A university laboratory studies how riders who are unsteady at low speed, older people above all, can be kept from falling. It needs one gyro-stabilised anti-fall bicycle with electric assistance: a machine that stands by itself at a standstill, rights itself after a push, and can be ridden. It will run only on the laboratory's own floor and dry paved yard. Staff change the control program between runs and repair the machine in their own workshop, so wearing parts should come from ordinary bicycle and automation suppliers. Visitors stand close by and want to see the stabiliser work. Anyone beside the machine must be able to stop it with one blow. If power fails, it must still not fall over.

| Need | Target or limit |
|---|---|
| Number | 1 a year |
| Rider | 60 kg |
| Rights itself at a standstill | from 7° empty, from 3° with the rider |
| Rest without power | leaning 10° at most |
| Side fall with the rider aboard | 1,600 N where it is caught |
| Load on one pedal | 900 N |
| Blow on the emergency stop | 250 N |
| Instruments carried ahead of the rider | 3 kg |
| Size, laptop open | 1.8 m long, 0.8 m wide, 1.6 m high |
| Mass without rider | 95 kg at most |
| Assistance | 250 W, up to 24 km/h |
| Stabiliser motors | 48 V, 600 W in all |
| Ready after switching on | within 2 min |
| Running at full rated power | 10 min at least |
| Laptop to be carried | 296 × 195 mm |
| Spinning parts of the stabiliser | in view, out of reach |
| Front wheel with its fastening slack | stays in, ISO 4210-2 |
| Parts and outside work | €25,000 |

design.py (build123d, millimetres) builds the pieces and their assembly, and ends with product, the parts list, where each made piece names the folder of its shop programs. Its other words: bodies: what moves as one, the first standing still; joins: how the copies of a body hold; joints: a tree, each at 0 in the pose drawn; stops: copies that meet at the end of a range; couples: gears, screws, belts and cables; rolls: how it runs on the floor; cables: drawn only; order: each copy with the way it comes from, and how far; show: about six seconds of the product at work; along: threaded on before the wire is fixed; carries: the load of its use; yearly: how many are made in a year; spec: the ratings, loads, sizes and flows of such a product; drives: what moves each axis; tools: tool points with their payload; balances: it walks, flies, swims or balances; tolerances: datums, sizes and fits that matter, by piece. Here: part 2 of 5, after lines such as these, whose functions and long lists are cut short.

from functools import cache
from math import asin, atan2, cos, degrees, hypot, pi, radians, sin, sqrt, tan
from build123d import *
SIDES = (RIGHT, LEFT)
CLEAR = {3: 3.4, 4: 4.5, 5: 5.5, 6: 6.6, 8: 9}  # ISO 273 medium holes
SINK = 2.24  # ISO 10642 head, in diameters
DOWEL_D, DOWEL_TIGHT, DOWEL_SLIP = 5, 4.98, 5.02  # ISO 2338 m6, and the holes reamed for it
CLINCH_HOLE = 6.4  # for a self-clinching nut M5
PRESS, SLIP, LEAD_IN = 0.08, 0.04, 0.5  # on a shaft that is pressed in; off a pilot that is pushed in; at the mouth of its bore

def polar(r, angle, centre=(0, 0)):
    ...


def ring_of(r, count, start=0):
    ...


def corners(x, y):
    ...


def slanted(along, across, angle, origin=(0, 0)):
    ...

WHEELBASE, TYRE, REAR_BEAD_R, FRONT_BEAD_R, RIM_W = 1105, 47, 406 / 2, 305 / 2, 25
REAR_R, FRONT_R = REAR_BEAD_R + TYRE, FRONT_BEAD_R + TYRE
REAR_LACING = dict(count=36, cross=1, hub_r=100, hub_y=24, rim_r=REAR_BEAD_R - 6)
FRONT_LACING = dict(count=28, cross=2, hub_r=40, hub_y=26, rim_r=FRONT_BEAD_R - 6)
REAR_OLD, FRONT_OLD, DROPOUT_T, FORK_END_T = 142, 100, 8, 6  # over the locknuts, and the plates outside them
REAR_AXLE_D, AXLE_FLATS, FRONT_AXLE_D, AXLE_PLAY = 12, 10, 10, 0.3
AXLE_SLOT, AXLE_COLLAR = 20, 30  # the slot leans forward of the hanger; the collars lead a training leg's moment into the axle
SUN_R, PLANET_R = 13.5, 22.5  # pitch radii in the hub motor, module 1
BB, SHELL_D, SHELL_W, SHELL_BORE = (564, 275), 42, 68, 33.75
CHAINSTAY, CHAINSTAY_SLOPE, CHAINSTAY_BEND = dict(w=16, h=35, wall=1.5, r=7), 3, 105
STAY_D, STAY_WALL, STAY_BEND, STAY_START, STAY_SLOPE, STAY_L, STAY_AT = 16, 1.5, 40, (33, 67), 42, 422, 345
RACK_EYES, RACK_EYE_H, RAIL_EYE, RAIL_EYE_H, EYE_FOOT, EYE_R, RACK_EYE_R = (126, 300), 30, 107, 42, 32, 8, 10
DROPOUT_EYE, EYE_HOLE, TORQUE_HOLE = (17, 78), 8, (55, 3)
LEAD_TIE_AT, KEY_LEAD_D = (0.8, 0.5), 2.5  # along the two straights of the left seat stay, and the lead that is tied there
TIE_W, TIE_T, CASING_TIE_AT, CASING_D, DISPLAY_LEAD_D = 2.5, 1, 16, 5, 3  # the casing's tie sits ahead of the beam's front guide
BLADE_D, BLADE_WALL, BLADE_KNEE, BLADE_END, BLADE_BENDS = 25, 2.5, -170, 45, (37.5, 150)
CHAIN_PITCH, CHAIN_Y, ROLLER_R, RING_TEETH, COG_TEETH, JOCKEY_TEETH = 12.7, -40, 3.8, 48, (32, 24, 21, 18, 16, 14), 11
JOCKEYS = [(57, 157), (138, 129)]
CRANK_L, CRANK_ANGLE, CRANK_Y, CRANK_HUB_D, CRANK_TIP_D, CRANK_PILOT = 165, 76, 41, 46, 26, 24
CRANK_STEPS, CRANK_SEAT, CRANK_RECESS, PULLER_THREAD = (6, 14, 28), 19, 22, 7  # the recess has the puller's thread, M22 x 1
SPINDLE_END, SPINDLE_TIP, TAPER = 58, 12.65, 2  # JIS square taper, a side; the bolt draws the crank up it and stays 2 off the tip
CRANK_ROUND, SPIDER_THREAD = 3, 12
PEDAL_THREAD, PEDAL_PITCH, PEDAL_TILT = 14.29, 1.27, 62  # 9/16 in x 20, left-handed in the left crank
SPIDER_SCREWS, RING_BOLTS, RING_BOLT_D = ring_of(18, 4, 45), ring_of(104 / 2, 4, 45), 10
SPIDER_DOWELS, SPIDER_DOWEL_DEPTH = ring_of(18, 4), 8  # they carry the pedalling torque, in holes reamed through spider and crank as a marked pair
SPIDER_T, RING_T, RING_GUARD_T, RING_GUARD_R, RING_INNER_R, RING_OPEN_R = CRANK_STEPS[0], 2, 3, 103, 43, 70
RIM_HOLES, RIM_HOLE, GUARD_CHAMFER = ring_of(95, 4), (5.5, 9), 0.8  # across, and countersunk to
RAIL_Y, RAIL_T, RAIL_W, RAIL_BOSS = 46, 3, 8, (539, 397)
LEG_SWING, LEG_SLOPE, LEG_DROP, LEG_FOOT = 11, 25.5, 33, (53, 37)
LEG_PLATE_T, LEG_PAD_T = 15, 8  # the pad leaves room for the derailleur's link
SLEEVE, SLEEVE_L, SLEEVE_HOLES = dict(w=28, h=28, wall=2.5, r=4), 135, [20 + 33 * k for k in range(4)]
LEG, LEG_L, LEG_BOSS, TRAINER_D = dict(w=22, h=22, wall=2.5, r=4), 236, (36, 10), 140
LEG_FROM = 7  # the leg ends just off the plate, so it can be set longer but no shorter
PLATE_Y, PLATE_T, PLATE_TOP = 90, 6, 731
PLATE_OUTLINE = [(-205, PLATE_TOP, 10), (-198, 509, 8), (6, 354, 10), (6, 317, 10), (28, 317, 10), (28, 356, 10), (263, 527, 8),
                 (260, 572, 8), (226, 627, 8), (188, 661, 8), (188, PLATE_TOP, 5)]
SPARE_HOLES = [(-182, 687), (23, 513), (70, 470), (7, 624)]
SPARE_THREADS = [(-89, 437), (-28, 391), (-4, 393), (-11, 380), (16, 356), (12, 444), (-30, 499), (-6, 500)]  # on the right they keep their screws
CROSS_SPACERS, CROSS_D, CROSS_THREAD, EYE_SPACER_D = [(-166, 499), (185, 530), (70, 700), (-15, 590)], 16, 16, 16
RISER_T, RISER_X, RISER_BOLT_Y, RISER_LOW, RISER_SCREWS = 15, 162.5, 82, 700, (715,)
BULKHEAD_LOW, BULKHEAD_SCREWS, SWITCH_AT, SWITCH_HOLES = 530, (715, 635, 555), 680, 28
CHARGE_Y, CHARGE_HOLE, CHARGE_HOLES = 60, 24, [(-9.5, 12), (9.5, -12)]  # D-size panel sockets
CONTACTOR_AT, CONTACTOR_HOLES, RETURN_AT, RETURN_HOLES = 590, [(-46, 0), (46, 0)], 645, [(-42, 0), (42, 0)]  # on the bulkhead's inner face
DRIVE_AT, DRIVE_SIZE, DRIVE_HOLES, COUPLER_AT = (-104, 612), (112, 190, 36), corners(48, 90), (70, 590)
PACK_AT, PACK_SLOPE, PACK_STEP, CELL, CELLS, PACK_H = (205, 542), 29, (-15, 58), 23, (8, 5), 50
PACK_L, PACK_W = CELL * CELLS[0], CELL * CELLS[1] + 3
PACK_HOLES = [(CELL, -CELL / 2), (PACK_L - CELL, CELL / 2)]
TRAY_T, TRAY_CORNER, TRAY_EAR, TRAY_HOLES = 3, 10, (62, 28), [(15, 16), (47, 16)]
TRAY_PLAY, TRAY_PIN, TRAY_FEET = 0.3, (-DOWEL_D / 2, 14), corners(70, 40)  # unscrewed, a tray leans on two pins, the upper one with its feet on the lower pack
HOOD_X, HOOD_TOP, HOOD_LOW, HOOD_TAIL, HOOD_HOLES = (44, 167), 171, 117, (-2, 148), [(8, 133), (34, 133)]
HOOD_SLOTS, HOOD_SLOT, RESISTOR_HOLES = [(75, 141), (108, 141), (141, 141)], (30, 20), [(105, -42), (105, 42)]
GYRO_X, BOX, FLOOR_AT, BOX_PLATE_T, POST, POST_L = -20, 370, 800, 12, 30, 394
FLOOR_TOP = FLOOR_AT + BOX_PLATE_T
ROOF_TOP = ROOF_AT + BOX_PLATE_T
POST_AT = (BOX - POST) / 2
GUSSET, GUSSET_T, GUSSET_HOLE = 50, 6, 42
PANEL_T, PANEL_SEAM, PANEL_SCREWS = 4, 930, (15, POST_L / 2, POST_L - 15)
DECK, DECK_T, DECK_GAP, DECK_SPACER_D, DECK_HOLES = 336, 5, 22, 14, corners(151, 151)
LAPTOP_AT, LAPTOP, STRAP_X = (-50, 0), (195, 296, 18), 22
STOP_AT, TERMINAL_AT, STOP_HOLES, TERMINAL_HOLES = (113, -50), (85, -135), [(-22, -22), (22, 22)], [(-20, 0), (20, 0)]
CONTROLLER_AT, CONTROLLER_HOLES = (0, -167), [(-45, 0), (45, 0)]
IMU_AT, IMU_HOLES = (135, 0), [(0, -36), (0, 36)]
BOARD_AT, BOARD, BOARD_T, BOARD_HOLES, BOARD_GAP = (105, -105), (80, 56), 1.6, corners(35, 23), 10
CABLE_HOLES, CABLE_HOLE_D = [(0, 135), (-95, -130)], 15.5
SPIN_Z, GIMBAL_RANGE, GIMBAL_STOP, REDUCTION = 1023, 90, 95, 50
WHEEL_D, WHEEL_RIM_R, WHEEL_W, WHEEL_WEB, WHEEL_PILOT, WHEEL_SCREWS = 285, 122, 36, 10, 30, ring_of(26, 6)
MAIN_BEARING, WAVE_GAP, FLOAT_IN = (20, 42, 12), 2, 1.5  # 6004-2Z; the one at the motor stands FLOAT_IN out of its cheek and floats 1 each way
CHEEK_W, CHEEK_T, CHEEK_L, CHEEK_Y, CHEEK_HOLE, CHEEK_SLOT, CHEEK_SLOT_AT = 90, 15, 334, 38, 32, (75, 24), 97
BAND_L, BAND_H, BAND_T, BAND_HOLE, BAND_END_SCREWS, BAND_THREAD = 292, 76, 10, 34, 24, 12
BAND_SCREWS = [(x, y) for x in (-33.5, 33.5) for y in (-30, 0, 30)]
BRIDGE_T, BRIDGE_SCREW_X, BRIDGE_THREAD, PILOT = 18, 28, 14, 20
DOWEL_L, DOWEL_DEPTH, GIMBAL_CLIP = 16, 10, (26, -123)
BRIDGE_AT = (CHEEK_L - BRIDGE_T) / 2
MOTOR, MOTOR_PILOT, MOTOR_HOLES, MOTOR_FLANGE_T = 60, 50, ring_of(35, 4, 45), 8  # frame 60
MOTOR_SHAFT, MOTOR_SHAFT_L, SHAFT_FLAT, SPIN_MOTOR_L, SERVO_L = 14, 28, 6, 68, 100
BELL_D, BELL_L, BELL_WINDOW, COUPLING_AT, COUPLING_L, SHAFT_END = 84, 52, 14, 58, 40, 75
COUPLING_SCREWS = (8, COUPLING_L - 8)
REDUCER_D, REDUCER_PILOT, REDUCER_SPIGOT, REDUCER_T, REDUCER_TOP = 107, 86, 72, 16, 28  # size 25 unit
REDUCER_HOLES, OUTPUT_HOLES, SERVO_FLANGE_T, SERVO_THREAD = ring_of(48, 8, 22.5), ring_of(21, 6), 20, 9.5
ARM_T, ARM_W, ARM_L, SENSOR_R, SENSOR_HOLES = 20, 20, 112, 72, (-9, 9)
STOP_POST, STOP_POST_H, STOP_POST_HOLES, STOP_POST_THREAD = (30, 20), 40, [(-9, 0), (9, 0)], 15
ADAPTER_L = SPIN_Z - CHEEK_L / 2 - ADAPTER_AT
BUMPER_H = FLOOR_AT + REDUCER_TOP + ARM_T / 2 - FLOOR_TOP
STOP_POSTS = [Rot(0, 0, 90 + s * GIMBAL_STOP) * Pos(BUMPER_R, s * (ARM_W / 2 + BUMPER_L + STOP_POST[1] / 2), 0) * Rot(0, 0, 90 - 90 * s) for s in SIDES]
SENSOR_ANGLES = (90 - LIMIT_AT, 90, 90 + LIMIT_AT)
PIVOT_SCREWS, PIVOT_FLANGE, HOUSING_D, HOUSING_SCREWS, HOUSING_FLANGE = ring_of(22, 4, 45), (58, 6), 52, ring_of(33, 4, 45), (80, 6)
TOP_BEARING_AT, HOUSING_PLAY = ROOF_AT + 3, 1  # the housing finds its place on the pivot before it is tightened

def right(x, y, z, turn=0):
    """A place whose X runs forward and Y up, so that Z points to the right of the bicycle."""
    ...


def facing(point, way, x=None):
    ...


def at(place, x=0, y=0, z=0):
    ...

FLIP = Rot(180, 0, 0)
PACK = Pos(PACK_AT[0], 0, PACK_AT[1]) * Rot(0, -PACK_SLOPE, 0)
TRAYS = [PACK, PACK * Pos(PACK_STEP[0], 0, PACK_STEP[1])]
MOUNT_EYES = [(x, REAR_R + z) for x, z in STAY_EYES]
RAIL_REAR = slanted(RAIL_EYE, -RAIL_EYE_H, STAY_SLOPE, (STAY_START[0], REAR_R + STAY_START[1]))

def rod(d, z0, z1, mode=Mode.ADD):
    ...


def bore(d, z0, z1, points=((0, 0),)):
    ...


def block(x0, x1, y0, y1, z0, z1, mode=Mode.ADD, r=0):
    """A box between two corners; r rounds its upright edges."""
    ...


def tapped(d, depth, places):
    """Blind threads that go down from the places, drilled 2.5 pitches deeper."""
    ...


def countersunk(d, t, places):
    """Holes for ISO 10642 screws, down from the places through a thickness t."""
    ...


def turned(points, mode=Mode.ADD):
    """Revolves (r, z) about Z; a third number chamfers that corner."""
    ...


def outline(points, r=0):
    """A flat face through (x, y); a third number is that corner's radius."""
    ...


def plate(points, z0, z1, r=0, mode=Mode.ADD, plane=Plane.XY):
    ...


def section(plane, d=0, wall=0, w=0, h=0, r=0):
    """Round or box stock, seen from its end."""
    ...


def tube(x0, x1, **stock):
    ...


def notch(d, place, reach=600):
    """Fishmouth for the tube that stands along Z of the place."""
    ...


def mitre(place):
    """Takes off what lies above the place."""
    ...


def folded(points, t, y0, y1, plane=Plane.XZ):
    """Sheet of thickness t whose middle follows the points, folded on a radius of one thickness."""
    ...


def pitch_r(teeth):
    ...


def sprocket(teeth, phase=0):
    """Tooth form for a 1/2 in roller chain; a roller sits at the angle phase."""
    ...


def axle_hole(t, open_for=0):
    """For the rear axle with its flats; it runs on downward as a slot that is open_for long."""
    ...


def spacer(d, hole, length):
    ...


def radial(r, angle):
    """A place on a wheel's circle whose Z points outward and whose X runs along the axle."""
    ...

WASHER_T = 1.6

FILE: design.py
# ---------------------------------------------------------------- cranks and chain rail

def crank_arm():
    lean = degrees(asin((CRANK_HUB_D - CRANK_TIP_D) / 2 / CRANK_L))
    with BuildSketch(Plane.XY.offset(CRANK_STEPS[1]), mode=Mode.PRIVATE) as arm:
        Polygon(polar(CRANK_HUB_D / 2, lean - 90), polar(CRANK_TIP_D / 2, lean - 90, (CRANK_L, 0)), polar(CRANK_TIP_D / 2, 90 - lean, (CRANK_L, 0)),
                polar(CRANK_HUB_D / 2, 90 - lean), align=None)
        Circle(CRANK_HUB_D / 2)
        with Locations((CRANK_L, 0)):
            Circle(CRANK_TIP_D / 2)
    return arm.sketch


def square_at(y):
    """Across the taper's flats, y from the centre plane."""
    return SPINDLE_TIP + 2 * (SPINDLE_END - y) * tan(radians(TAPER))


def taper(y0, y1, mode=Mode.ADD, origin=0):
    loft([Plane.XY.offset(y - origin) * outline(corners(square_at(abs(y)) / 2, square_at(abs(y)) / 2)) for y in (y0, y1)], mode=mode)


def crank():
    pilot, hub, top = CRANK_STEPS
    body = extrude(crank_arm(), top - hub)
    fillet(body.edges().group_by(Axis.Z)[-1], CRANK_ROUND)
    rod(CRANK_HUB_D, pilot, hub)
    rod(CRANK_PILOT - SLIP, 0, pilot)
    taper(CRANK_Y, CRANK_Y + CRANK_SEAT, Mode.SUBTRACT, CRANK_Y)
    bore(CRANK_RECESS - 1, CRANK_SEAT, top)
    bore(CRANK_RECESS, top - PULLER_THREAD, top)
    bore(PEDAL_THREAD, hub, top, [(CRANK_L, 0)])


@cache
def make_right_crank():
    with BuildPart() as p:
        crank()
        tapped(5, SPIDER_THREAD, [Pos(x, y, CRANK_STEPS[0]) * FLIP for x, y in SPIDER_SCREWS])
        bore(DOWEL_TIGHT, CRANK_STEPS[0], CRANK_STEPS[0] + SPIDER_DOWEL_DEPTH, SPIDER_DOWELS)
    return p.part


@cache
def make_left_crank():
    with BuildPart() as p:
        crank()
    return p.part


@cache
def make_spider():
    with BuildPart() as p:
        arm = lambda a: [(*slanted(61, -9, a), 6), (*slanted(61, 9, a), 6), (*polar(22, a + 45), 10)]
        plate([point for k in range(4) for point in arm(45 + 90 * k)], 0, SPIDER_T)
        bore(CRANK_PILOT, 0, SPIDER_T)
        bore(CLEAR[5], 0, SPIDER_T, SPIDER_SCREWS)
        bore(RING_BOLT_D, 0, SPIDER_T, RING_BOLTS)
        bore(DOWEL_SLIP, 0, SPIDER_T, SPIDER_DOWELS)
    return p.part


def chain_runs():
    """The chain's pitch line from the top of the chainring, clockwise: (centre, signed radius, angle on, angle wrapped, free run after)."""
    wheels = [(BB, pitch_r(RING_TEETH)), (JOCKEYS[1], pitch_r(JOCKEY_TEETH)), (JOCKEYS[0], -pitch_r(JOCKEY_TEETH)), ((0, REAR_R), pitch_r(COG_TEETH[0]))]
    spans = []
    for (a, ra), (b, rb) in zip(wheels, wheels[1:] + wheels[:1]):
        gap = hypot(b[0] - a[0], b[1] - a[1])
        spans.append((degrees(atan2(b[1] - a[1], b[0] - a[0]) + asin((rb - ra) / gap)) + 90, sqrt(gap**2 - (rb - ra) ** 2)))
    return [(c, r, spans[k - 1][0], ((spans[k - 1][0] - spans[k][0]) * (1 if r > 0 else -1)) % 360, spans[k][1]) for k, (c, r) in enumerate(wheels)]


CHAIN_L = sum(abs(r) * radians(wrap) + run for _, r, _, wrap, run in chain_runs())
LINKS = 2 * round(CHAIN_L / CHAIN_PITCH / 2)


def chain_point(s, off=0):
    """The point s along the chain, off outside its pitch line."""
    s %= CHAIN_L
    for centre, r, start, wrap, run in chain_runs():
        arc = abs(r) * radians(wrap)
        if s <= arc + run + 1e-9:
            angle = start - degrees(min(s, arc) / r)
            return polar(max(s - arc, 0), angle - 90, polar(r + off, angle, centre))
        s -= arc + run


def tooth_phase(k):
    """The angle of the roller in the middle of the wrap on wheel k."""
    runs = chain_runs()
    s = sum(abs(r) * radians(wrap) + run for _, r, _, wrap, run in runs[:k]) + abs(runs[k][1]) * radians(runs[k][3]) / 2
    x, z = chain_point(round(s / CHAIN_L * LINKS) * CHAIN_L / LINKS)
    return degrees(atan2(z - runs[k][0][1], x - runs[k][0][0]))


RING_WINDOWS = [outline([polar(64, a), polar(97, a - 14), polar(97, a + 14)], 3) for a in [22.5 + 45 * k for k in range(8)]]


def ring_opening(t):
    """The middle of a ring, which reaches further out between the spider's arms."""
    bore(2 * RING_INNER_R, 0, t)
    for a in (0, 90, 180, 270):
        plate([polar(36, a - 32), (*polar(RING_OPEN_R, a - 11), 4), (*polar(RING_OPEN_R, a + 11), 4), polar(36, a + 32)], 0, t, mode=Mode.SUBTRACT)


@cache
def make_chainring():
    with BuildPart() as p:
        extrude(sprocket(RING_TEETH, tooth_phase(0) - CRANK_ANGLE), RING_T)
        ring_opening(RING_T)
        bore(RING_BOLT_D + 0.2, 0, RING_T, RING_BOLTS)
    return p.part


@cache
def make_ring_guard():
    with BuildPart() as p:
        t, (hole, sink) = RING_GUARD_T, RIM_HOLE
        rod(2 * RING_GUARD_R, 0, t)
        for window in RING_WINDOWS:
            extrude(window, t, mode=Mode.SUBTRACT)
        chamfer([edge for wire in p.faces().sort_by(Axis.Z)[-1].inner_wires() for edge in wire.edges()], GUARD_CHAMFER)
        ring_opening(t)
        bore(CLEAR[8], 0, t, RING_BOLTS)
        with Locations(*[(x, y, t) for x, y in RIM_HOLES]):
            CounterSinkHole(hole / 2, sink / 2, counter_sink_angle=90)
    return p.part


@cache
def make_chain_rail():
    with BuildPart() as p:
        with BuildSketch():
            edge = [(RAIL_REAR[0], RAIL_REAR[1] + RAIL_W / 2), (RAIL_BOSS[0], 410), (640, 410, 90), (696, 324, 3)]
            plan = [(RAIL_REAR[0], RAIL_REAR[1] - RAIL_W / 2), (RAIL_BOSS[0], 410 - RAIL_W), (635.5, 410 - RAIL_W, 90 - RAIL_W), (689.5, 319, 3)]
            add(outline(plan + edge[::-1]))
            with Locations(RAIL_REAR, RAIL_BOSS):
                Circle(EYE_R)
        extrude(amount=RAIL_T)
        bore(CLEAR[5], 0, RAIL_T, [RAIL_REAR, RAIL_BOSS])
    return p.part


RAIL_SPACER_L = REAR_OLD / 2 - RAIL_Y - RAIL_T


@cache
def make_rail_spacer():
    with BuildPart() as p:
        spacer(12, CLEAR[5], RAIL_SPACER_L)
    return p.part


# ---------------------------------------------------------------- training legs

LEG_Y = REAR_OLD / 2 + DROPOUT_T + LEG_PAD_T + LEG_PLATE_T


def leg_place(side):
    """X down the leg from its foot on the plate, Z up and outward."""
    root = Pos(0, 0, REAR_R) * Rot(0, -LEG_SWING, 0) * Pos(0, side * LEG_Y, -LEG_DROP)
    return root * Rot(0, 0, 90 * side) * Rot(0, LEG_SLOPE, 0)


def trainer_place(side):
    return leg_place(side) * Pos(LEG_L, 0, 0) * Rot(0, 90 - LEG_SLOPE, 0)


@cache
def make_leg_plate():
    with BuildPart() as p:
        foot = [slanted(LEG_FOOT[0], s * LEG_FOOT[1] / 2, LEG_SWING - 90) for s in SIDES]
        plate([(-20, 15), *foot, (24, -14, 8), (66, -8), (66, 25, 6), (54, 25, 6), (49, 16.5)], 0, LEG_PLATE_T, 4)
        bore(REAR_AXLE_D + AXLE_PLAY, 0, LEG_PLATE_T)
        bore(CLEAR[5], 0, LEG_PLATE_T, [TORQUE_HOLE])
    return p.part


@cache
def make_leg_pad():
    with BuildPart() as p:
        plate([(-20, 15), (-15, -15), (24, -14), (62, -7), (62, 16)], 0, LEG_PAD_T, 4)
        axle_hole(LEG_PAD_T)
        bore(CLEAR[5], 0, LEG_PAD_T, [TORQUE_HOLE])
    return p.part


@cache
def make_leg_sleeve():
    with BuildPart() as p:
        tube(-10, SLEEVE_L, **SLEEVE)
        mitre(Rot(0, 90 - LEG_SLOPE, 0) * FLIP)
        bore(CLEAR[6], -SLEEVE["h"], SLEEVE["h"], [(x, 0) for x in SLEEVE_HOLES])
    return p.part


@cache
def make_leg():
    with BuildPart() as p:
        tube(LEG_FROM, LEG_L + 10, **LEG)
        mitre(Pos(LEG_L, 0, 0) * Rot(0, 90 - LEG_SLOPE, 0))
        bore(CLEAR[6], -LEG["h"], LEG["h"], [(x, 0) for x in SLEEVE_HOLES])
    return p.part


@cache
def make_leg_boss():
    with BuildPart() as p:
        spacer(LEG_BOSS[0], 10, LEG_BOSS[1])
    return p.part


# ---------------------------------------------------------------- mount of the gyro unit

def on_side(place, points):
    """Where points of a tray's or the hood's flange fall on the side plate."""
    return [(at(place, x, 0, z).X, at(place, x, 0, z).Z) for x, z in points]


def shifted(points, by):
    return [(x + by[0], y + by[1]) for x, y in points]


RISER_HOLES = [(GYRO_X + RISER_X, z) for z in RISER_SCREWS] + [(GYRO_X - RISER_X, z) for z in BULKHEAD_SCREWS]
SHEET_HOLES = [*on_side(TRAYS[0], TRAY_HOLES), *on_side(TRAYS[1], TRAY_HOLES), *on_side(PACK, HOOD_HOLES)]
PLATE_THREADS = [*shifted(DRIVE_HOLES, DRIVE_AT), COUPLER_AT]
TRAY_PINS = [point for place in TRAYS for point in on_side(place, [TRAY_PIN])]


@cache
def make_side_plate():
    with BuildPart() as p:
        plate(PLATE_OUTLINE, 0, PLATE_T)
        with BuildSketch():
            with Locations((174, 578)):
                SlotOverall(30, 10, rotation=90)
            with Locations((168, 705)):
                RectangleRounded(18, 24, 3)
        extrude(amount=PLATE_T, mode=Mode.SUBTRACT)
        bore(CLEAR[6], 0, PLATE_T, MOUNT_EYES + CROSS_SPACERS + RISER_HOLES)
        bore(CLEAR[5], 0, PLATE_T, SHEET_HOLES)
        bore(6, 0, PLATE_T, SPARE_HOLES)
        bore(DOWEL_TIGHT, 0, PLATE_T, TRAY_PINS)
        bore(5, 0, PLATE_T, SPARE_THREADS)
        bore(4, 0, PLATE_T, PLATE_THREADS)
    return p.part


EYE_SPACER_L = PLATE_Y - REAR_OLD / 2 - DROPOUT_T


@cache
def make_eye_spacer():
    """Welded on an eye of the frame, and only then drilled and tapped to the side plate's holes"""
    with BuildPart() as p:
        spacer(EYE_SPACER_D, 6, EYE_SPACER_L)
    return p.part


@cache
def make_cross_spacer():
    with BuildPart() as p:
        turned([(0, -PLATE_Y), (CROSS_D / 2, -PLATE_Y, 0.5), (CROSS_D / 2, PLATE_Y, 0.5), (0, PLATE_Y)])
        tapped(6, CROSS_THREAD, [Pos(0, 0, PLATE_Y), FLIP * Pos(0, 0, PLATE_Y)])
    return p.part


def riser_threads(screws):
    """Size, depth and places: for the side plates and for the floor."""
    return [(6, 16, [facing((s * PLATE_Y, z, 0), (s, 0, 0)) for s in SIDES for z in screws]), (8, 20, [facing((s * RISER_BOLT_Y, FLOOR_AT, 0), (0, 1, 0)) for s in SIDES])]


def riser(low, screws):
    """A cross wall between the side plates; its shoulders stand on their top edges and its horns carry the box."""
    half = [(PLATE_Y, low, 5), (PLATE_Y, PLATE_TOP), (100, PLATE_TOP), (100, 788, 20), (135, 788, 8), (135, FLOOR_AT)]
    plate(half + [(-q[0], *q[1:]) for q in half[::-1]], -RISER_T / 2, RISER_T / 2)
    block(-65, 65, 745, 785, -RISER_T, RISER_T, Mode.SUBTRACT, 10)
    for d, depth, places in riser_threads(screws):
        tapped(d, depth, places)


@cache
def make_riser():
    with BuildPart() as p:
        riser(RISER_LOW, RISER_SCREWS)
    return p.part


CHARGE_SOCKETS = [(s * CHARGE_Y, SWITCH_AT) for s in SIDES]
BULKHEAD_THREADS = [(3, [(u + x, v - y) for u, v in CHARGE_SOCKETS for x, y in CHARGE_HOLES]), (4, shifted(RETURN_HOLES, (0, RETURN_AT))),
                    (5, [(s * SWITCH_HOLES, SWITCH_AT) for s in SIDES] + shifted(CONTACTOR_HOLES, (0, CONTACTOR_AT)))]


@cache
def make_bulkhead():
    with BuildPart() as p:
        riser(BULKHEAD_LOW, BULKHEAD_SCREWS)
        bore(30, -RISER_T, RISER_T, [(0, SWITCH_AT)])
        bore(CHARGE_HOLE, -RISER_T, RISER_T, CHARGE_SOCKETS)
        for d, points in BULKHEAD_THREADS:
            bore(d, -RISER_T, RISER_T, points)
    return p.part


EAR_OUT = PLATE_Y - TRAY_PLAY
EAR_Y = EAR_OUT - TRAY_T / 2
TRAY_LINE = [(-EAR_Y, TRAY_EAR[1]), (-EAR_Y, -TRAY_T / 2), (EAR_Y, -TRAY_T / 2), (EAR_Y, TRAY_EAR[1])]
HOOD_LINE = [(-EAR_Y, HOOD_LOW), (-EAR_Y, HOOD_TOP - TRAY_T / 2), (EAR_Y, HOOD_TOP - TRAY_T / 2), (EAR_Y, HOOD_LOW)]


@cache
def make_pack_tray():
    with BuildPart() as p:
        folded(TRAY_LINE, TRAY_T, -TRAY_EAR[0], 0, Plane.YZ)
        block(0, PACK_L, -PACK_W / 2, PACK_W / 2, -TRAY_T, 0, r=TRAY_CORNER)
        bore(CLEAR[5], -TRAY_T, 0, PACK_HOLES)
        for x, z in TRAY_HOLES:
            notch(CLINCH_HOLE, right(x, 0, z))
    return p.part


@cache
def make_hood():
    with BuildPart() as p:
        folded(HOOD_LINE, TRAY_T, -HOOD_X[1], -HOOD_TAIL[0], Plane.YZ)
        block(HOOD_TAIL[0], HOOD_X[0], -PLATE_Y, PLATE_Y, HOOD_TAIL[1], HOOD_TOP, Mode.SUBTRACT)
        with BuildSketch(Plane.XZ):
            with Locations(*HOOD_SLOTS):
                SlotOverall(*HOOD_SLOT, rotation=90)
            with Locations(*HOOD_HOLES):
                Circle(CLINCH_HOLE / 2)
        extrude(amount=PLATE_Y, both=True, mode=Mode.SUBTRACT)
        bore(CLEAR[4], HOOD_TOP - TRAY_T, HOOD_TOP, RESISTOR_HOLES)
    return p.part


# ---------------------------------------------------------------- gyro box

POSTS = corners(POST_AT, POST_AT)
GUSSET_THREADS = corners(POST_AT - POST / 2 - GUSSET_HOLE, POST_AT) + corners(POST_AT, POST_AT - POST / 2 - GUSSET_HOLE)
RISER_BOLTS = corners(RISER_X, RISER_BOLT_Y)
SENSOR_THREADS = [polar(SENSOR_R + x, a) for a in SENSOR_ANGLES for x in SENSOR_HOLES]
STOP_BOLTS = [tuple(at(place, x, y))[:2] for place in STOP_POSTS for x, y in STOP_POST_HOLES]
FLOOR_THREADS = [(3, SENSOR_THREADS + shifted(BOARD_HOLES, BOARD_AT)), (4, shifted(IMU_HOLES, IMU_AT)), (5, GUSSET_THREADS + REDUCER_HOLES)]
ROOF_THREADS = [(5, GUSSET_THREADS + HOUSING_SCREWS), (6, [*DECK_HOLES, STOP_AT])]


def pilot_bore(d, t, mouth):
    """Through a plate, with a lead-in on the face at the height mouth."""
    back = t - mouth
    turned([(0, mouth), (d / 2 + LEAD_IN, mouth), (d / 2, abs(mouth - LEAD_IN)), (d / 2, back), (0, back)], Mode.SUBTRACT)


def box_plate(threads):
    block(-BOX / 2, BOX / 2, -BOX / 2, BOX / 2, 0, BOX_PLATE_T)
    for d, points in threads:
        bore(d, 0, BOX_PLATE_T, points)


@cache
def make_floor_plate():
    with BuildPart() as p:
        box_plate(FLOOR_THREADS)
        pilot_bore(REDUCER_PILOT, BOX_PLATE_T, 0)
        bore(CABLE_HOLE_D, 0, BOX_PLATE_T, CABLE_HOLES)
        bore(CLEAR[6], 0, BOX_PLATE_T, STOP_BOLTS)
        bore(CLEAR[4], 0, BOX_PLATE_T, shifted(CONTROLLER_HOLES, CONTROLLER_AT))
        countersunk(6, BOX_PLATE_T, [Pos(x, y, 0) * FLIP for x, y in POSTS])
        countersunk(8, BOX_PLATE_T, [Pos(x, y, BOX_PLATE_T) for x, y in RISER_BOLTS])
    return p.part


@cache
def make_top_plate():
    with BuildPart() as p:
        box_plate(ROOF_THREADS)
        bore(HOUSING_D, 0, BOX_PLATE_T)
        countersunk(6, BOX_PLATE_T, [Pos(x, y, BOX_PLATE_T) for x, y in POSTS])
    return p.part


POST_THREADS = [  # size, depth, places: for the plates, the panels and the gussets
    (6, 15, [FLIP, Pos(0, 0, POST_L)]),
    (5, 7.5, [facing((x * POST / 2, y * POST / 2, z), (x, y, 0)) for x, y in ((-1, 0), (0, -1)) for z in PANEL_SCREWS]),
    (5, 9.5, [facing((x * POST / 2, y * POST / 2, z), (x, y, 0)) for x, y in ((1, 0), (0, 1)) for z in (GUSSET_HOLE, POST_L - GUSSET_HOLE)])]


@cache
def make_post():
    with BuildPart() as p:
        block(-POST / 2, POST / 2, -POST / 2, POST / 2, 0, POST_L)
        for d, depth, places in POST_THREADS:
            tapped(d, depth, places)
    return p.part


def panel_holes(low, high):
    return [(s * POST_AT, FLOOR_TOP + z) for s in SIDES for z in PANEL_SCREWS if low < FLOOR_TOP + z < high]


def panel(low, high):
    block(-BOX / 2, BOX / 2, low, high, 0, PANEL_T)
    bore(6, 0, PANEL_T, panel_holes(low, high))


@cache
def make_panel():
    with BuildPart() as p:
        panel(FLOOR_AT, ROOF_TOP)
    return p.part


@cache
def make_upper_panel():
    with BuildPart() as p:
        panel(PANEL_SEAM, ROOF_TOP)
    return p.part


LEAD_NOTCH_X = -55


@cache
def make_lower_panel():
    with BuildPart() as p:
        panel(FLOOR_AT, PANEL_SEAM - 1)
        block(LEAD_NOTCH_X - 6, LEAD_NOTCH_X + 6, PANEL_SEAM - 11, PANEL_SEAM + 10, 0, PANEL_T, Mode.SUBTRACT, 4)
    return p.part


DECK_SMALL_HOLES = shifted(STOP_HOLES, STOP_AT) + shifted(TERMINAL_HOLES, TERMINAL_AT)
STRAP_Y, STRAP_HOLE = LAPTOP[1] / 2 + 1, 10


@cache
def make_deck():
    with BuildPart() as p:
        block(-DECK / 2, DECK / 2, -DECK / 2, DECK / 2, 0, DECK_T, r=5)
        bore(CLEAR[6], 0, DECK_T, DECK_HOLES)
        bore(CLEAR[4], 0, DECK_T, DECK_SMALL_HOLES)
        bore(STRAP_HOLE, 0, DECK_T, [(STRAP_X, s * (STRAP_Y + 3)) for s in SIDES])
    return p.part


@cache
def make_deck_spacer():
    with BuildPart() as p:
        spacer(DECK_SPACER_D, CLEAR[6], DECK_GAP)
    return p.part


@cache
def make_interface_board():
    with BuildPart() as p:
        block(-BOARD[0] / 2, BOARD[0] / 2, -BOARD[1] / 2, BOARD[1] / 2, 0, BOARD_T)
        bore(3.2, 0, BOARD_T, BOARD_HOLES)
    return p.part


# ---------------------------------------------------------------- flywheel and gimbal

@cache
def make_flywheel():
    """Steel, 8.5 kg and 0.11 kg m2."""
    with BuildPart() as p:  # balanced on its shaft to grade 2.5 by drilling the rim
        half = [(WHEEL_PILOT / 2, WHEEL_WEB / 2, 0.5), (WHEEL_RIM_R - 3, WHEEL_WEB / 2), (WHEEL_RIM_R, WHEEL_WEB / 2 + 3), (WHEEL_RIM_R, WHEEL_W / 2, 1), (WHEEL_D / 2, WHEEL_W / 2, 1)]
        turned(half + [(q[0], -q[1], *q[2:]) for q in half[::-1]])
        bore(CLEAR[6], -WHEEL_W, WHEEL_W, WHEEL_SCREWS)
    return p.part


JOURNAL = MAIN_BEARING[0] + 0.01  # k5
SHAFT_END_D, SHAFT_FLANGE, SHOULDER_D, FLAT_L = MOTOR_SHAFT - 0.02, (70, 10), 26, 14

@cache
def make_spin_shaft():
    with BuildPart() as p:
        web, out, j, pilot = WHEEL_WEB / 2, CHEEK_Y + MAIN_BEARING[2], JOURNAL / 2, (WHEEL_PILOT - SLIP) / 2
        neck, flange, back = SHOULDER_D / 2, SHAFT_FLANGE[0] / 2, -web - SHAFT_FLANGE[1]
        turned([(0, out + 2), (7.5, out + 2, 1), (7.5, out), (j, out, 0.6), (j, CHEEK_Y), (neck, CHEEK_Y, 0.3), (neck, web), (pilot, web, 0.6), (pilot, -web), (flange, -web, 0.5),
                (flange, back, 0.5), (neck, back), (neck, FLOAT_IN - CHEEK_Y, 0.3), (j, FLOAT_IN - CHEEK_Y), (j, FLOAT_IN - out, 0.6), (SHAFT_END_D / 2, FLOAT_IN - out),
                (SHAFT_END_D / 2, -SHAFT_END, 0.6), (0, -SHAFT_END)])
        bore(6, -web, back, WHEEL_SCREWS)
        block(-10, 10, SHAFT_FLAT, 10, -SHAFT_END, FLAT_L - SHAFT_END, Mode.SUBTRACT)
    return p.part


CHEEK_SCREWS = corners(BRIDGE_SCREW_X, BRIDGE_AT)
CHEEK_DOWELS = [(0, -BRIDGE_AT), (0, BRIDGE_AT)]
CAP_SEAT = {5: (10, 5.5), 6: (11, 6.5)}  # counterbores for ISO 4762


def counterbored(d, t, points):
    bore(CLEAR[d], 0, t, points)
    bore(CAP_SEAT[d][0], t - CAP_SEAT[d][1], t, points)


def cheek(seat):
    block(-CHEEK_W / 2, CHEEK_W / 2, -CHEEK_L / 2, CHEEK_L / 2, 0, CHEEK_T)
    with BuildSketch() as slots:
        with Locations((0, -CHEEK_SLOT_AT), (0, CHEEK_SLOT_AT)):
            RectangleRounded(CHEEK_SLOT[1], CHEEK_SLOT[0], 10)
    extrude(slots.sketch, CHEEK_T, mode=Mode.SUBTRACT)
    r = MAIN_BEARING[1] / 2
    turned([(0, 0), (r + LEAD_IN, 0), (r, LEAD_IN), (r, seat), (CHEEK_HOLE / 2, seat), (CHEEK_HOLE / 2, CHEEK_T), (0, CHEEK_T)], Mode.SUBTRACT)
    counterbored(5, CHEEK_T, BAND_SCREWS)
    counterbored(6, CHEEK_T, CHEEK_SCREWS)
    bore(DOWEL_SLIP, 0, CHEEK_T, CHEEK_DOWELS)


@cache
def make_near_cheek():
    with BuildPart() as p:
        cheek(MAIN_BEARING[2])
    return p.part


FLOATING_SEAT = MAIN_BEARING[2] - FLOAT_IN + WAVE_GAP


@cache
def make_motor_cheek():
    with BuildPart() as p:
        cheek(FLOATING_SEAT)
        bore(5, 0, CHEEK_T, MOTOR_HOLES)
        bore(4, 0, CHEEK_T, [GIMBAL_CLIP])
    return p.part


BAND_END_THREADS = [facing((x, y, BAND_T / 2), (x, 0, 0)) for x, y in corners(BAND_L / 2, BAND_END_SCREWS)]
BAND_END_HOLES = corners(CHEEK_Y - BAND_T / 2, BAND_END_SCREWS)


MOTOR_BAND_HOLE = MAIN_BEARING[1] + 2


def band(hole):
    block(-BAND_L / 2, BAND_L / 2, -BAND_H / 2, BAND_H / 2, 0, BAND_T)
    bore(hole, 0, BAND_T)
    bore(5, 0, BAND_T, BAND_SCREWS)
    tapped(5, BAND_THREAD, BAND_END_THREADS)


@cache
def make_band():
    """It shuts the fixed bearing into the near cheek."""
    with BuildPart() as p:
        band(BAND_HOLE)
    return p.part


@cache
def make_motor_band():  # clear of the floating bearing
    with BuildPart() as p:
        band(MOTOR_BAND_HOLE)
    return p.part


@cache
def make_band_end():
    with BuildPart() as p:
        block(-CHEEK_Y, CHEEK_Y, -BAND_H / 2, BAND_H / 2, 0, BAND_T)
        bore(CLEAR[5], 0, BAND_T, BAND_END_HOLES)
    return p.part


BRIDGE_THREADS = [facing((x, y, BRIDGE_T / 2), (0, y, 0)) for x, y in corners(BRIDGE_SCREW_X, CHEEK_Y)]
BRIDGE_DOWELS = [facing((0, s * CHEEK_Y, BRIDGE_T / 2), (0, s, 0)) for s in SIDES]


def bridge(mouth):
    block(-CHEEK_W / 2, CHEEK_W / 2, -CHEEK_Y, CHEEK_Y, 0, BRIDGE_T)
    pilot_bore(PILOT, BRIDGE_T, mouth)
    tapped(6, BRIDGE_THREAD, BRIDGE_THREADS)
    with Locations(*BRIDGE_DOWELS):
        bore(DOWEL_TIGHT, 0, -DOWEL_DEPTH)


@cache
def make_lower_yoke():
    with BuildPart() as p:
        bridge(0)
        counterbored(6, BRIDGE_T, OUTPUT_HOLES)
    return p.part


@cache
def make_upper_yoke():
    with BuildPart() as p:
        bridge(BRIDGE_T)
        bore(5, 0, BRIDGE_T, PIVOT_SCREWS)
    return p.part


BELL_WINDOWS = [Pos(0, 0, COUPLING_AT + z - CHEEK_Y - CHEEK_T) * Rot(-90, 0, 0) for z in COUPLING_SCREWS]


@cache
def make_motor_bell():
    with BuildPart() as p:
        spigot = (CHEEK_HOLE - SLIP) / 2
        turned([(12, -2), (spigot, -2, 0.4), (spigot, 0), (BELL_D / 2, 0, 1), (BELL_D / 2, BELL_L, 1), (MOTOR_PILOT / 2, BELL_L, 0.5), (MOTOR_PILOT / 2, 4), (12, 4)])
        bore(CLEAR[5], 0, BELL_L, MOTOR_HOLES)
        with Locations(*BELL_WINDOWS):
            bore(BELL_WINDOW, 0, BELL_D)
    return p.part


@cache
def make_servo_flange():
    with BuildPart() as p:
        top = SERVO_FLANGE_T
        turned([(MOTOR_PILOT / 2, 0, 0.5), (REDUCER_D / 2, 0, 0.5), (REDUCER_D / 2, top, 0.5), (REDUCER_SPIGOT / 2, top, 0.5), (REDUCER_SPIGOT / 2, top - 4.5), (MOTOR_PILOT / 2, top - 4.5)])
        bore(CLEAR[5], 0, top, REDUCER_HOLES)
        tapped(5, SERVO_THREAD, [Pos(x, y, 0) * FLIP for x, y in MOTOR_HOLES])
    return p.part


@cache
def make_output_adapter():
    with BuildPart() as p:
        r = (PILOT - SLIP) / 2
        turned([(0, -ARM_T - 4), (r, -ARM_T - 4, 0.6), (r, 0), (30, 0, 0.5), (30, ADAPTER_L, 0.5), (r, ADAPTER_L), (r, ADAPTER_L + 6, 0.6), (0, ADAPTER_L + 6)])
        bore(CLEAR[6], 0, ADAPTER_L, OUTPUT_HOLES)
    return p.part


@cache
def make_stop_arm():
    with BuildPart() as p:
        rod(60, 0, ARM_T)
        block(-ARM_W / 2, ARM_W / 2, 0, ARM_L, 0, ARM_T, r=4)
        bore(PILOT + 0.4, 0, ARM_T)
        bore(CLEAR[6], 0, ARM_T, OUTPUT_HOLES)
    return p.part


BUMPER_SEAT = facing((0, -STOP_POST[1] / 2, BUMPER_H), (0, -1, 0))
STOP_POST_THREADS = [Pos(x, y, 0) * FLIP for x, y in STOP_POST_HOLES]


@cache
def make_stop_post():
    with BuildPart() as p:
        block(-STOP_POST[0] / 2, STOP_POST[0] / 2, -STOP_POST[1] / 2, STOP_POST[1] / 2, 0, STOP_POST_H)
        tapped(6, STOP_POST_THREAD, STOP_POST_THREADS)
        with Locations(BUMPER_SEAT):
            bore(6, 0, -STOP_POST[1])
    return p.part


YOKE_TOP = SPIN_Z + CHEEK_L / 2


@cache
def make_top_pivot():
    with BuildPart() as p:
        r, (d, t), seat = (PILOT - SLIP) / 2, PIVOT_FLANGE, TOP_BEARING_AT - YOKE_TOP
        turned([(0, -6), (r, -6, 0.6), (r, 0), (d / 2, 0, 0.5), (d / 2, t, 0.5), (SHOULDER_D / 2, t), (SHOULDER_D / 2, seat, 0.3), (JOURNAL / 2, seat),
                (JOURNAL / 2, seat + MAIN_BEARING[2], 0.6), (0, seat + MAIN_BEARING[2])])
        bore(CLEAR[5], 0, t, PIVOT_SCREWS)
    return p.part


@cache
def make_top_housing():
    with BuildPart() as p:
        r, (d, t), seat = (HOUSING_D - HOUSING_PLAY) / 2, HOUSING_FLANGE, MAIN_BEARING[1] / 2  # H7 right through: the outer ring floats 3 each way
        turned([(seat, -BOX_PLATE_T, 0.5), (r, -BOX_PLATE_T, 0.6), (r, 0), (d / 2, 0, 0.5), (d / 2, t, 0.5), (seat, t, 0.5)])
        bore(5 + HOUSING_PLAY, 0, t, HOUSING_SCREWS)
    return p.part


# ---------------------------------------------------------------- standard parts

# Cap screws are class 12.9 and the others 10.9; those without a lock nut are set with threadlocker, or have a dry nylon patch where they touch PC or ABS
SCREWS = {  # name: standard, thread, length
    "Bottle screw": ("ISO7380", 5, 6), "Assist screw": ("ISO7380", 5, 16), "Bridge screw": ("ISO7380", 5, 25), "Guard screw": ("ISO7380", 4, 10),
    "Clip screw": ("ISO7380", 4, 14), "Stay screw": ("ISO4762", 5, 12), "Cover screw": ("ISO4762", 6, 25), "Cap screw": ("ISO7380", 6, 30),
    "Stem screw": ("ISO4762", 5, 20), "Bar screw": ("ISO4762", 5, 20), "Basket screw": ("ISO7380", 5, 20), "Sole screw": ("ISO7380", 5, 16),
    "Spider screw": ("ISO7380", 5, 16), "Rail screw": ("ISO7380", 5, 12), "Long rail screw": ("ISO7380", 5, 45), "Leg screw": ("ISO7380", 6, 40),
    "Torque screw": ("ISO7380", 5, 30), "Brake arm screw": ("ISO7380", 5, 40), "Eye screw": ("ISO7380", 6, 16), "Plate screw": ("ISO7380", 6, 20),
    "Tray screw": ("ISO7380", 5, 12), "Pack screw": ("ISO7380", 5, 16), "Resistor screw": ("ISO7380", 4, 8), "Switch screw": ("ISO4762", 5, 16),
    "Drive screw": ("ISO7380", 4, 8), "Floor bolt": ("ISO10642", 8, 30), "Post screw": ("ISO10642", 6, 25), "Gusset screw": ("ISO4762", 5, 14),
    "Panel screw": ("ISO7380", 5, 10), "Deck screw": ("ROD", 6, 50), "Deck unit screw": ("ISO7380", 4, 14), "Controller screw": ("ISO4762", 4, 20),
    "Sensor screw": ("ISO4762", 3, 16), "IMU screw": ("ISO4762", 4, 12), "Board screw": ("ISO4762", 3, 6), "Reducer screw": ("ISO4762", 5, 45),
    "Servo screw": ("ISO4762", 5, 16), "Output screw": ("ISO4762", 6, 50), "Cheek screw": ("ISO4762", 6, 20), "Band screw": ("ISO4762", 5, 20),
    "Band end screw": ("ISO7380", 5, 20), "Flywheel screw": ("ISO4762", 6, 20), "Motor screw": ("ISO4762", 5, 70), "Coupling screw": ("ISO4026", 5, 10),
    "Pivot screw": ("ISO4762", 5, 16), "Housing screw": ("ISO4762", 5, 16), "Stop screw": ("ISO4762", 6, 25), "Hub screw": ("ISO4762", 5, 14),
    "Deck stud": ("ISO4026", 6, 20), "Cable clip screw": ("ISO7380", 4, 10), "Spare screw": ("ISO7380", 5, 6), "Socket screw": ("ISO4762", 3, 10),
    "Contactor screw": ("ISO4762", 5, 16), "Return screw": ("ISO4762", 4, 16)}
KEY = {3: 2.5, 4: 3, 5: 4, 6: 5, 8: 6}
NUT = {4: (7, 3.2), 5: (8, 4.7), 6: (10, 5.2), 10: (16, 8.4), 12: (18, 10.8)}
LOCK_NUT_H = {4: 5, 5: 6.2, 6: 7}  # ISO 10511, over the nylon collar
WASHER = {6: (6.4, 12, WASHER_T), 12: (13, 24, 2.5)}


def hexagon(flats, z0, z1, mode=Mode.ADD):
    plate(ring_of(flats / sqrt(3), 6), z0, z1, mode=mode)


@cache
def make_screw(name):
    standard, d, length = SCREWS[name]
    with BuildPart() as p:
        shank = [(0, -length), (d / 2, -length, min(0.12 * d, 0.6))]
        if standard == "ISO4762":
            head = {3: 5.5, 4: 7, 5: 8.5, 6: 10, 8: 13}[d] / 2
            turned([*shank, (d / 2, 0), (head, 0), (head, d, 0.08 * d), (0, d)])
            hexagon(KEY[d], 0.45 * d, d, Mode.SUBTRACT)
        elif standard == "ISO7380":
            head, top = {4: 7.6, 5: 9.5, 6: 10.5}[d] / 2, 0.55 * d
            turned([*shank, (d / 2, 0), (head, 0), (head, 0.15 * top), (0.9 * head, 0.4 * top), (0.68 * head, 0.76 * top), (0.4 * head, top), (0, top)])
            hexagon(KEY[d - 1], 0.3 * top, top, Mode.SUBTRACT)
        elif standard == "ISO10642":
            turned([*shank, (d / 2, -0.62 * d), (SINK * d / 2, 0), (0, 0)])
            hexagon(KEY[d] - 1, -0.44 * d, 0, Mode.SUBTRACT)
        else:
            turned([*shank, (d / 2, 0), (0, 0)])
            if standard == "ISO4026":
                hexagon(d / 2, -min(0.39 * length, 1.3 * d), 0, Mode.SUBTRACT)
    return p.part


@cache
def make_nut(d):
    with BuildPart() as p:
        flats, high = NUT[d]
        turned([(d / 2, 0), (flats / sqrt(3) + 0.01, 0, 0.075 * flats), (flats / sqrt(3) + 0.01, high, 0.075 * flats), (d / 2, high)])
        hexagon(flats, 0, high, Mode.INTERSECT)
        if d in LOCK_NUT_H:
            turned([(d / 2, high), (0.47 * flats, high), (0.47 * flats, LOCK_NUT_H[d], 0.07 * flats), (d / 2, LOCK_NUT_H[d])])
    return p.part


@cache
def make_wing_nut():
    with BuildPart() as p:
        half = [(4, 2.8), (11.4, 7.2), (15, 13.8, 1), (13, 15.6, 1), (10.2, 15.6, 1), (4, 7.8)]
        for s in SIDES:
            plate([(s * q[0], *q[1:]) for q in half], -1.2, 1.2, plane=Plane.XZ)
        turned([(0, 0), (6, 0), (4.8, 7.8), (0, 7.8)])
        bore(6, 0, 16)
    return p.part


@cache
def make_nut_cap():
    with BuildPart() as p:
        revolve(Plane.XZ * outline([(0, 0.5), (12, 0.5), (12, 15, 8), (0, 15)]), Axis.Z)
        hexagon(NUT[10][0], 0, 11, Mode.SUBTRACT)
    return p.part


FOOT_D, FOOT_H = 12, PACK_STEP[1] - TRAY_T - PACK_H


@cache
def make_tray_foot():
    with BuildPart() as p:
        turned([(0, -FOOT_H), (0.42 * FOOT_D, -FOOT_H), (FOOT_D / 2, 0), (0, 0)])
    return p.part


@cache
def make_clinch_nut():
    with BuildPart() as p:
        rod(CLINCH_HOLE, -0.9, 0)
        rod(8.7, 0, 2)
        bore(5, -1, 2)
    return p.part


CLIP_LOOP = (-14, 7)  # beside and above its screw


@cache
def make_cable_clip():
    with BuildPart() as p:
        block(CLIP_LOOP[0], 6, -5, 5, 0, 2)
        with Locations(right(CLIP_LOOP[0], 0, CLIP_LOOP[1])):
            rod(14, -5, 5)
            bore(11, -5, 5)
        bore(CLEAR[4], 0, 2)
    return p.part


@cache
def make_stay_tie():
    """Round the left chainstay and the motor's lead"""
    with BuildPart() as p:
        for grow, mode in ((1.2, Mode.ADD), (0, Mode.SUBTRACT)):
            half = [(CHAINSTAY["w"] / 2 + grow, CHAINSTAY["h"] / 2 + grow, CHAINSTAY["r"] + grow), (CHAINSTAY["w"] / 2 + grow, -13 - grow / 4, 5), (2.6 + grow / 2, -22.7 - grow, 2)]
            plate(half + [(-y, z, r) for y, z, r in half[::-1]], -2.4, 2.4, mode=mode, plane=Plane.YZ)
    return p.part


@cache
def make_blade_tie():
    """Round the right blade and the lamp's wires."""
    with BuildPart() as p:
        for grow, mode in ((1, Mode.ADD), (0, Mode.SUBTRACT)):
            rod(BLADE_D + 2 * grow, -1.8, 1.8, mode)
            block(0, BLADE_D / 2 + 2.4 + grow, -2.2 - grow, 2.2 + grow, -1.8, 1.8, mode)
    return p.part


def tie_loop(d, lead):
    """Round a tube or casing that stands along Z, and a lead that lies against it towards X."""
    for grow, mode in ((TIE_T, Mode.ADD), (0, Mode.SUBTRACT)):
        rod(d + 2 * grow, -TIE_W / 2, TIE_W / 2, mode)
        block(0, d / 2 + lead + grow, -lead / 2 - grow, lead / 2 + grow, -TIE_W / 2, TIE_W / 2, mode, TIE_T + grow)


@cache
def make_lead_tie():
    """Round the left seat stay and the stop button's lead to the assist controller"""
    with BuildPart() as p:
        tie_loop(STAY_D, KEY_LEAD_D)
    return p.part


@cache
def make_casing_tie():
    """Round the derailleur's casing and the display's lead."""
    with BuildPart() as p:
        tie_loop(CASING_D, DISPLAY_LEAD_D)
    return p.part


@cache
def make_ring(inside, outside, high):
    """A washer, or any plain ring."""
    with BuildPart() as p:
        rod(outside, 0, high)
        bore(inside, 0, high)
    return p.part


@cache
def make_dowel(d, length):
    with BuildPart() as p:
        turned([(0, 0), (d / 2, 0, d / 10), (d / 2, length, d / 10), (0, length)])
    return p.part


def race_d(inside, outside):
    return round(inside + 0.32 * (outside - inside), 1)


@cache
def make_inner_ring(inside, outside, wide):
    with BuildPart() as p:
        turned([(inside / 2, 0, 0.3), (race_d(inside, outside) / 2, 0), (race_d(inside, outside) / 2, wide), (inside / 2, wide, 0.3)])
    return p.part


@cache
def make_outer_ring(inside, outside, wide):
    """With its balls and shields, which lie 0.3 below the faces."""
    with BuildPart() as p:
        shield, land = race_d(inside, outside) / 2 + 0.05, outside / 2 - 0.14 * (outside - inside)
        turned([(shield, 0.3), (land, 0.3), (land, 0), (outside / 2, 0, 0.3), (outside / 2, wide, 0.3), (land, wide), (land, wide - 0.3), (shield, wide - 0.3)])
    return p.part


@cache
def make_tube_plug(w, h, wall, r):
    with BuildPart() as p:
        extrude(section(Plane.YZ, w=w, h=h, r=r), -3)
        tube(0, 12, w=w - 2 * wall, h=h - 2 * wall, wall=0.8, r=r - wall)
    return p.part


@cache
def make_gusset():
    with BuildPart() as p:
        plate([(0, 0), (GUSSET, 0), (GUSSET, GUSSET_T), (34, GUSSET_T), (GUSSET_T, 34), (GUSSET_T, GUSSET), (0, GUSSET)], -10, 10, plane=Plane.XZ)
        plate([(GUSSET_T, GUSSET_T), (27, GUSSET_T), (GUSSET_T, 27)], -10, 10, 1, Mode.SUBTRACT, Plane.XZ)
        bore(CLEAR[5], 0, GUSSET_T, [(GUSSET_HOLE, 0)])
        notch(CLEAR[5], Pos(0, 0, GUSSET_HOLE) * Rot(0, 90, 0), 20)
    return p.part


# ---------------------------------------------------------------- wheels

def lacing(count, cross, hub_r, hub_y, rim_r):
    """The place of each spoke, Z from its nipple to the hub, and their length."""
    places, length = [], 0
    for k in range(count):
        angle, side, lead = 360 * k / count, 1 - 2 * (k % 2), 1 - 2 * (k // 2 % 2)
        nipple = Vector(*polar(rim_r, angle), 0)
        run = Vector(*polar(hub_r, angle + lead * cross * 720 / count), side * (hub_y + 2.5 * lead)) - nipple
        places.append(facing(nipple, run))
        length = max(length, run.length)
    return places, round(length)


REAR_SPOKES, REAR_SPOKE_L = lacing(**REAR_LACING)
FRONT_SPOKES, FRONT_SPOKE_L = lacing(**FRONT_LACING)


@cache
def make_spoke(length):  # straight-pull
    with BuildPart() as p:
        turned([(0, 0), (2, 0), (2, 12), (1, 13), (1, length), (0, length)])
    return p.part


def spoke_holes(places, d, z0, z1):
    with Locations(*places):
        rod(d, z0, z1, Mode.SUBTRACT)


def rim(bead, spokes):
    half = [(bead - 9, 5), (bead - 3, RIM_W / 2), (bead + 7, RIM_W / 2), (bead + 7, 10.5), (bead, 10.5), (bead, 7), (bead - 7, 4)]
    turned(half + [(r, -z) for r, z in half[::-1]])
    spoke_holes(spokes, 4, -0.5, 6)
    with Locations(radial(bead - 8, 180 / len(spokes))):
        rod(6, -22, 0)  # valve


def tyre(bead):
    with BuildSketch(Plane.XZ) as casing:
        with BuildLine():
            for wall, half in ((0, 10.5), (4, 7)):
                ThreePointArc((bead + 7, half), (bead + TYRE - wall, 0), (bead + 7, -half))
            for s in SIDES:
                Polyline((bead + 7, s * 10.5), (bead, s * 10.5), (bead, s * 7), (bead + 7, s * 7))
        make_face()
    revolve(casing.sketch, Axis.Z)


@cache
def make_rear_rim():
    with BuildPart() as p:
        rim(REAR_BEAD_R, REAR_SPOKES)
    return p.part


@cache
def make_front_rim():
    with BuildPart() as p:
        rim(FRONT_BEAD_R, FRONT_SPOKES)
    return p.part


@cache
def make_rear_tyre():
    with BuildPart() as p:
        tyre(REAR_BEAD_R)
    return p.part


@cache
def make_front_tyre():
    with BuildPart() as p:
        tyre(FRONT_BEAD_R)
    return p.part


@cache
def make_spoke_reflector():
    with BuildPart() as p:
        plate([(104, -58), (122, -58), (131, 0, 200), (122, 58), (104, 58), (107, 0, 200)], -3.5, 3.5, 4, plane=Plane(Rot(0, 0, 176)))
        spoke_holes(FRONT_SPOKES, 2, 15, 60)
    return p.part


DYNAMO_BEARING, HUB_BEARING = (12, 28, 8), (17, 35, 10)  # 6001 and 6003


@cache
def make_dynamo_shell():
    with BuildPart() as p:
        outer = [(14, 40), (20, 40, 2), (20, 37), (33, 35), (36, 31), (45, 31, 1), (45, 21, 1), (38, 20)]
        inner = [(34, 28), (14, 32)]
        turned(outer + [(q[0], -q[1], *q[2:]) for q in outer[::-1]] + [(r, -z) for r, z in inner[::-1]] + inner)
        spoke_holes(FRONT_SPOKES, 2, 80, FRONT_SPOKE_L)
    return p.part


@cache
def make_dynamo_axle():
    with BuildPart() as p:
        half = [(0, 72), (5, 72, 0.6), (5, FRONT_OLD / 2), (8, FRONT_OLD / 2), (8, 42), (18, 42), (18, 40.3), (8, 40.3), (8, 40), (6, 40), (6, 32), (8, 32)]
        turned(half + [(q[0], -q[1], *q[2:]) for q in half[::-1]])
    return p.part


@cache
def make_dynamo_coil():
    with BuildPart() as p:
        turned([(8, -14), (29, -14), (29, -11), (26, -11), (26, 11), (29, 11), (29, 14), (8, 14)])
    return p.part


HUB_COVER_SCREWS = ring_of(81, 6, 15)


@cache
def make_hub_shell():
    with BuildPart() as p:
        turned([(76, -30), (90, -30), (107, -29, 1), (107, -19, 1), (91, -17), (91, 17), (107, 19, 1), (107, 29, 1), (90, 31), (30, 33), (17.4, 34), (17.4, 50),
                (10, 50), (10, 32), (17.5, 32), (17.5, 22), (22, 22), (24, 29), (68, 27), (68, 3), (76, 3)])
        spoke_holes(REAR_SPOKES, 2, 80, REAR_SPOKE_L)
        bore(4, -30, -20, HUB_COVER_SCREWS)
    return p.part


@cache
def make_hub_cover():
    with BuildPart() as p:
        turned([(10, -50), (17.4, -50), (17.4, -37), (60, -35), (88, -33), (88, -30), (24, -31), (22, -24), (17.5, -24), (17.5, -34), (10, -34)])
        with Locations(*HUB_COVER_SCREWS):
            rod(4, -32, -20)
            rod(7, -36, -32)
    return p.part


AXLE_END = LEG_Y + 16


@cache
def make_hub_axle():  # quenched and tempered, as it also carries the training legs
    with BuildPart() as p:
        end, shoulder, collar = AXLE_END, REAR_OLD / 2, AXLE_COLLAR / 2
        turned([(0, end), (6, end, 0.6), (6, shoulder), (collar, shoulder), (collar, shoulder - 2.5), (10.5, shoulder - 3), (8.5, shoulder - 12), (8.5, -62), (collar, -62),
                (collar, -shoulder), (6, -shoulder), (6, -end, 0.6), (3.2, -end), (3.2, -20), (0, -20)])
        with Locations(Rot(0, 0, AXLE_SLOT)):
            with Locations(*[(s * (AXLE_FLATS / 2 + 5), 0, z * (shoulder + end) / 2) for s, z in corners(1, 1)]):
                Box(10, 20, end - shoulder, mode=Mode.SUBTRACT)
    return p.part


@cache
def make_hub_stator():  # 18 slots
    with BuildPart() as p:
        turned([(8.5, -22), (14, -22), (14, -17), (36, -17), (36, -20), (42, -20), (42, -6), (36, -6), (36, -13), (8.5, -13)])
        with PolarLocations(0, 18):
            with Locations((51, 0, -13)):
                Box(22, 6, 14)
            with Locations((62.5, 0, -13)):
                Box(3, 18, 14)
    return p.part


@cache
def make_hub_winding():
    with BuildPart() as p:
        turned([(43, -24), (60, -24), (60, -2.5), (43, -2.5)])
        with PolarLocations(51, 18):
            with Locations((0, 0, -13)):
                Box(22, 6, 14, mode=Mode.SUBTRACT)
        with PolarLocations(52, 18, 10):
            with Locations((0, 0, -12)):
                Box(20, 1.5, 22, mode=Mode.SUBTRACT)
    return p.part


@cache
def make_hub_rotor():  # magnet cup with the sun gear
    with BuildPart() as p:
        turned([(8.55, -9), (17, -9), (17, -1), (69, -1), (69, -22), (74, -22), (74, 2, 1), (SUN_R - 0.2, 2), (SUN_R - 0.2, 15), (8.55, 15)])
        with PolarLocations(67.5, 20):
            with Locations((0, 0, -13)):
                Box(4, 18, 14)
        bore(14, -1, 2, ring_of(45, 4))
    return p.part


PLANET_PINS = ring_of(SUN_R + PLANET_R, 3, 90)


@cache
def make_hub_carrier():  # with its one-way clutch, keyed to the axle
    with BuildPart() as p:
        turned([(8.5, 15.5), (48, 15.5), (48, 21), (8.5, 21)])
        with Locations(*PLANET_PINS):
            rod(8, 3, 15.5)
    return p.part


@cache
def make_freewheel_core():
    """Screwed on the hub; its pawls take the sprockets' drive forward and let the wheel overrun"""
    with BuildPart() as p:
        turned([(17.4, 34), (22, 34), (22, 36), (20, 36), (20, 65.5), (22, 65.5), (22, 67.5), (11, 67.5), (11, 50), (17.4, 50)])
    return p.part


@cache
def make_freewheel():
    with BuildPart() as p:
        turned([(20.05, 36.1), (24, 36.1), (24, 65.4), (20.05, 65.4)])
        for k, teeth in enumerate(COG_TEETH):
            with BuildSketch(Plane.XY.offset(-CHAIN_Y - 1 + 5 * k)):
                add(sprocket(teeth, tooth_phase(3)))
                Circle(23, mode=Mode.SUBTRACT)
            extrude(amount=2)
    return p.part


@cache
def make_brake_drum():
    with BuildPart() as p:
        turned([(17.4, -38), (42, -38), (42, -56), (39, -56), (39, -41), (22, -41), (22, -50), (17.4, -50)])
    return p.part


BAND_PIVOT, BAND_ARM, BAND_PULL = (16, -55), 26, 20  # the lever draws the band on to the drum
BAND_BRAKE_STOP = (68, BAND_PIVOT[1] - BAND_ARM, -52)


@cache
def make_band_brake():  # casing, band and torque arm
    with BuildPart() as p:
        turned([(8.5, -62), (51, -62, 2), (51, -39), (49.5, -39), (49.5, -42), (42.5, -42), (42.5, -55), (49.5, -55), (49.5, -60), (8.5, -60)])
        x, y, z = BAND_BRAKE_STOP
        plate([(20, 16), (62, 10), (x + 4, y - 7), (56, y - 7), (40, -62), (8, -62), (8, -30), (20, -20)], -62, -60, 4)
        with Locations(BAND_PIVOT):
            rod(5, -60, -49.4)
            rod(8, -49.4, -48)
        with Locations(TORQUE_HOLE):
            rod(10, -REAR_OLD / 2, -60)
        bore(5, -REAR_OLD / 2, -60, [TORQUE_HOLE])
        block(x - 10, x, y - 5, y + 5, -60, -46)
        with Locations(facing((x, y, z), (1, 0, 0))):
            bore(5.5, 0, -10)
    return p.part


@cache
def make_band_lever():
    with BuildPart() as p:
        rod(10, -59.9, -49.5)
        plate([(-4, 0), (-4, -BAND_ARM - 4), (4, -BAND_ARM - 4), (4, 0)], -54, -50, 3)
        bore(5.1, -60, -49)
    return p.part
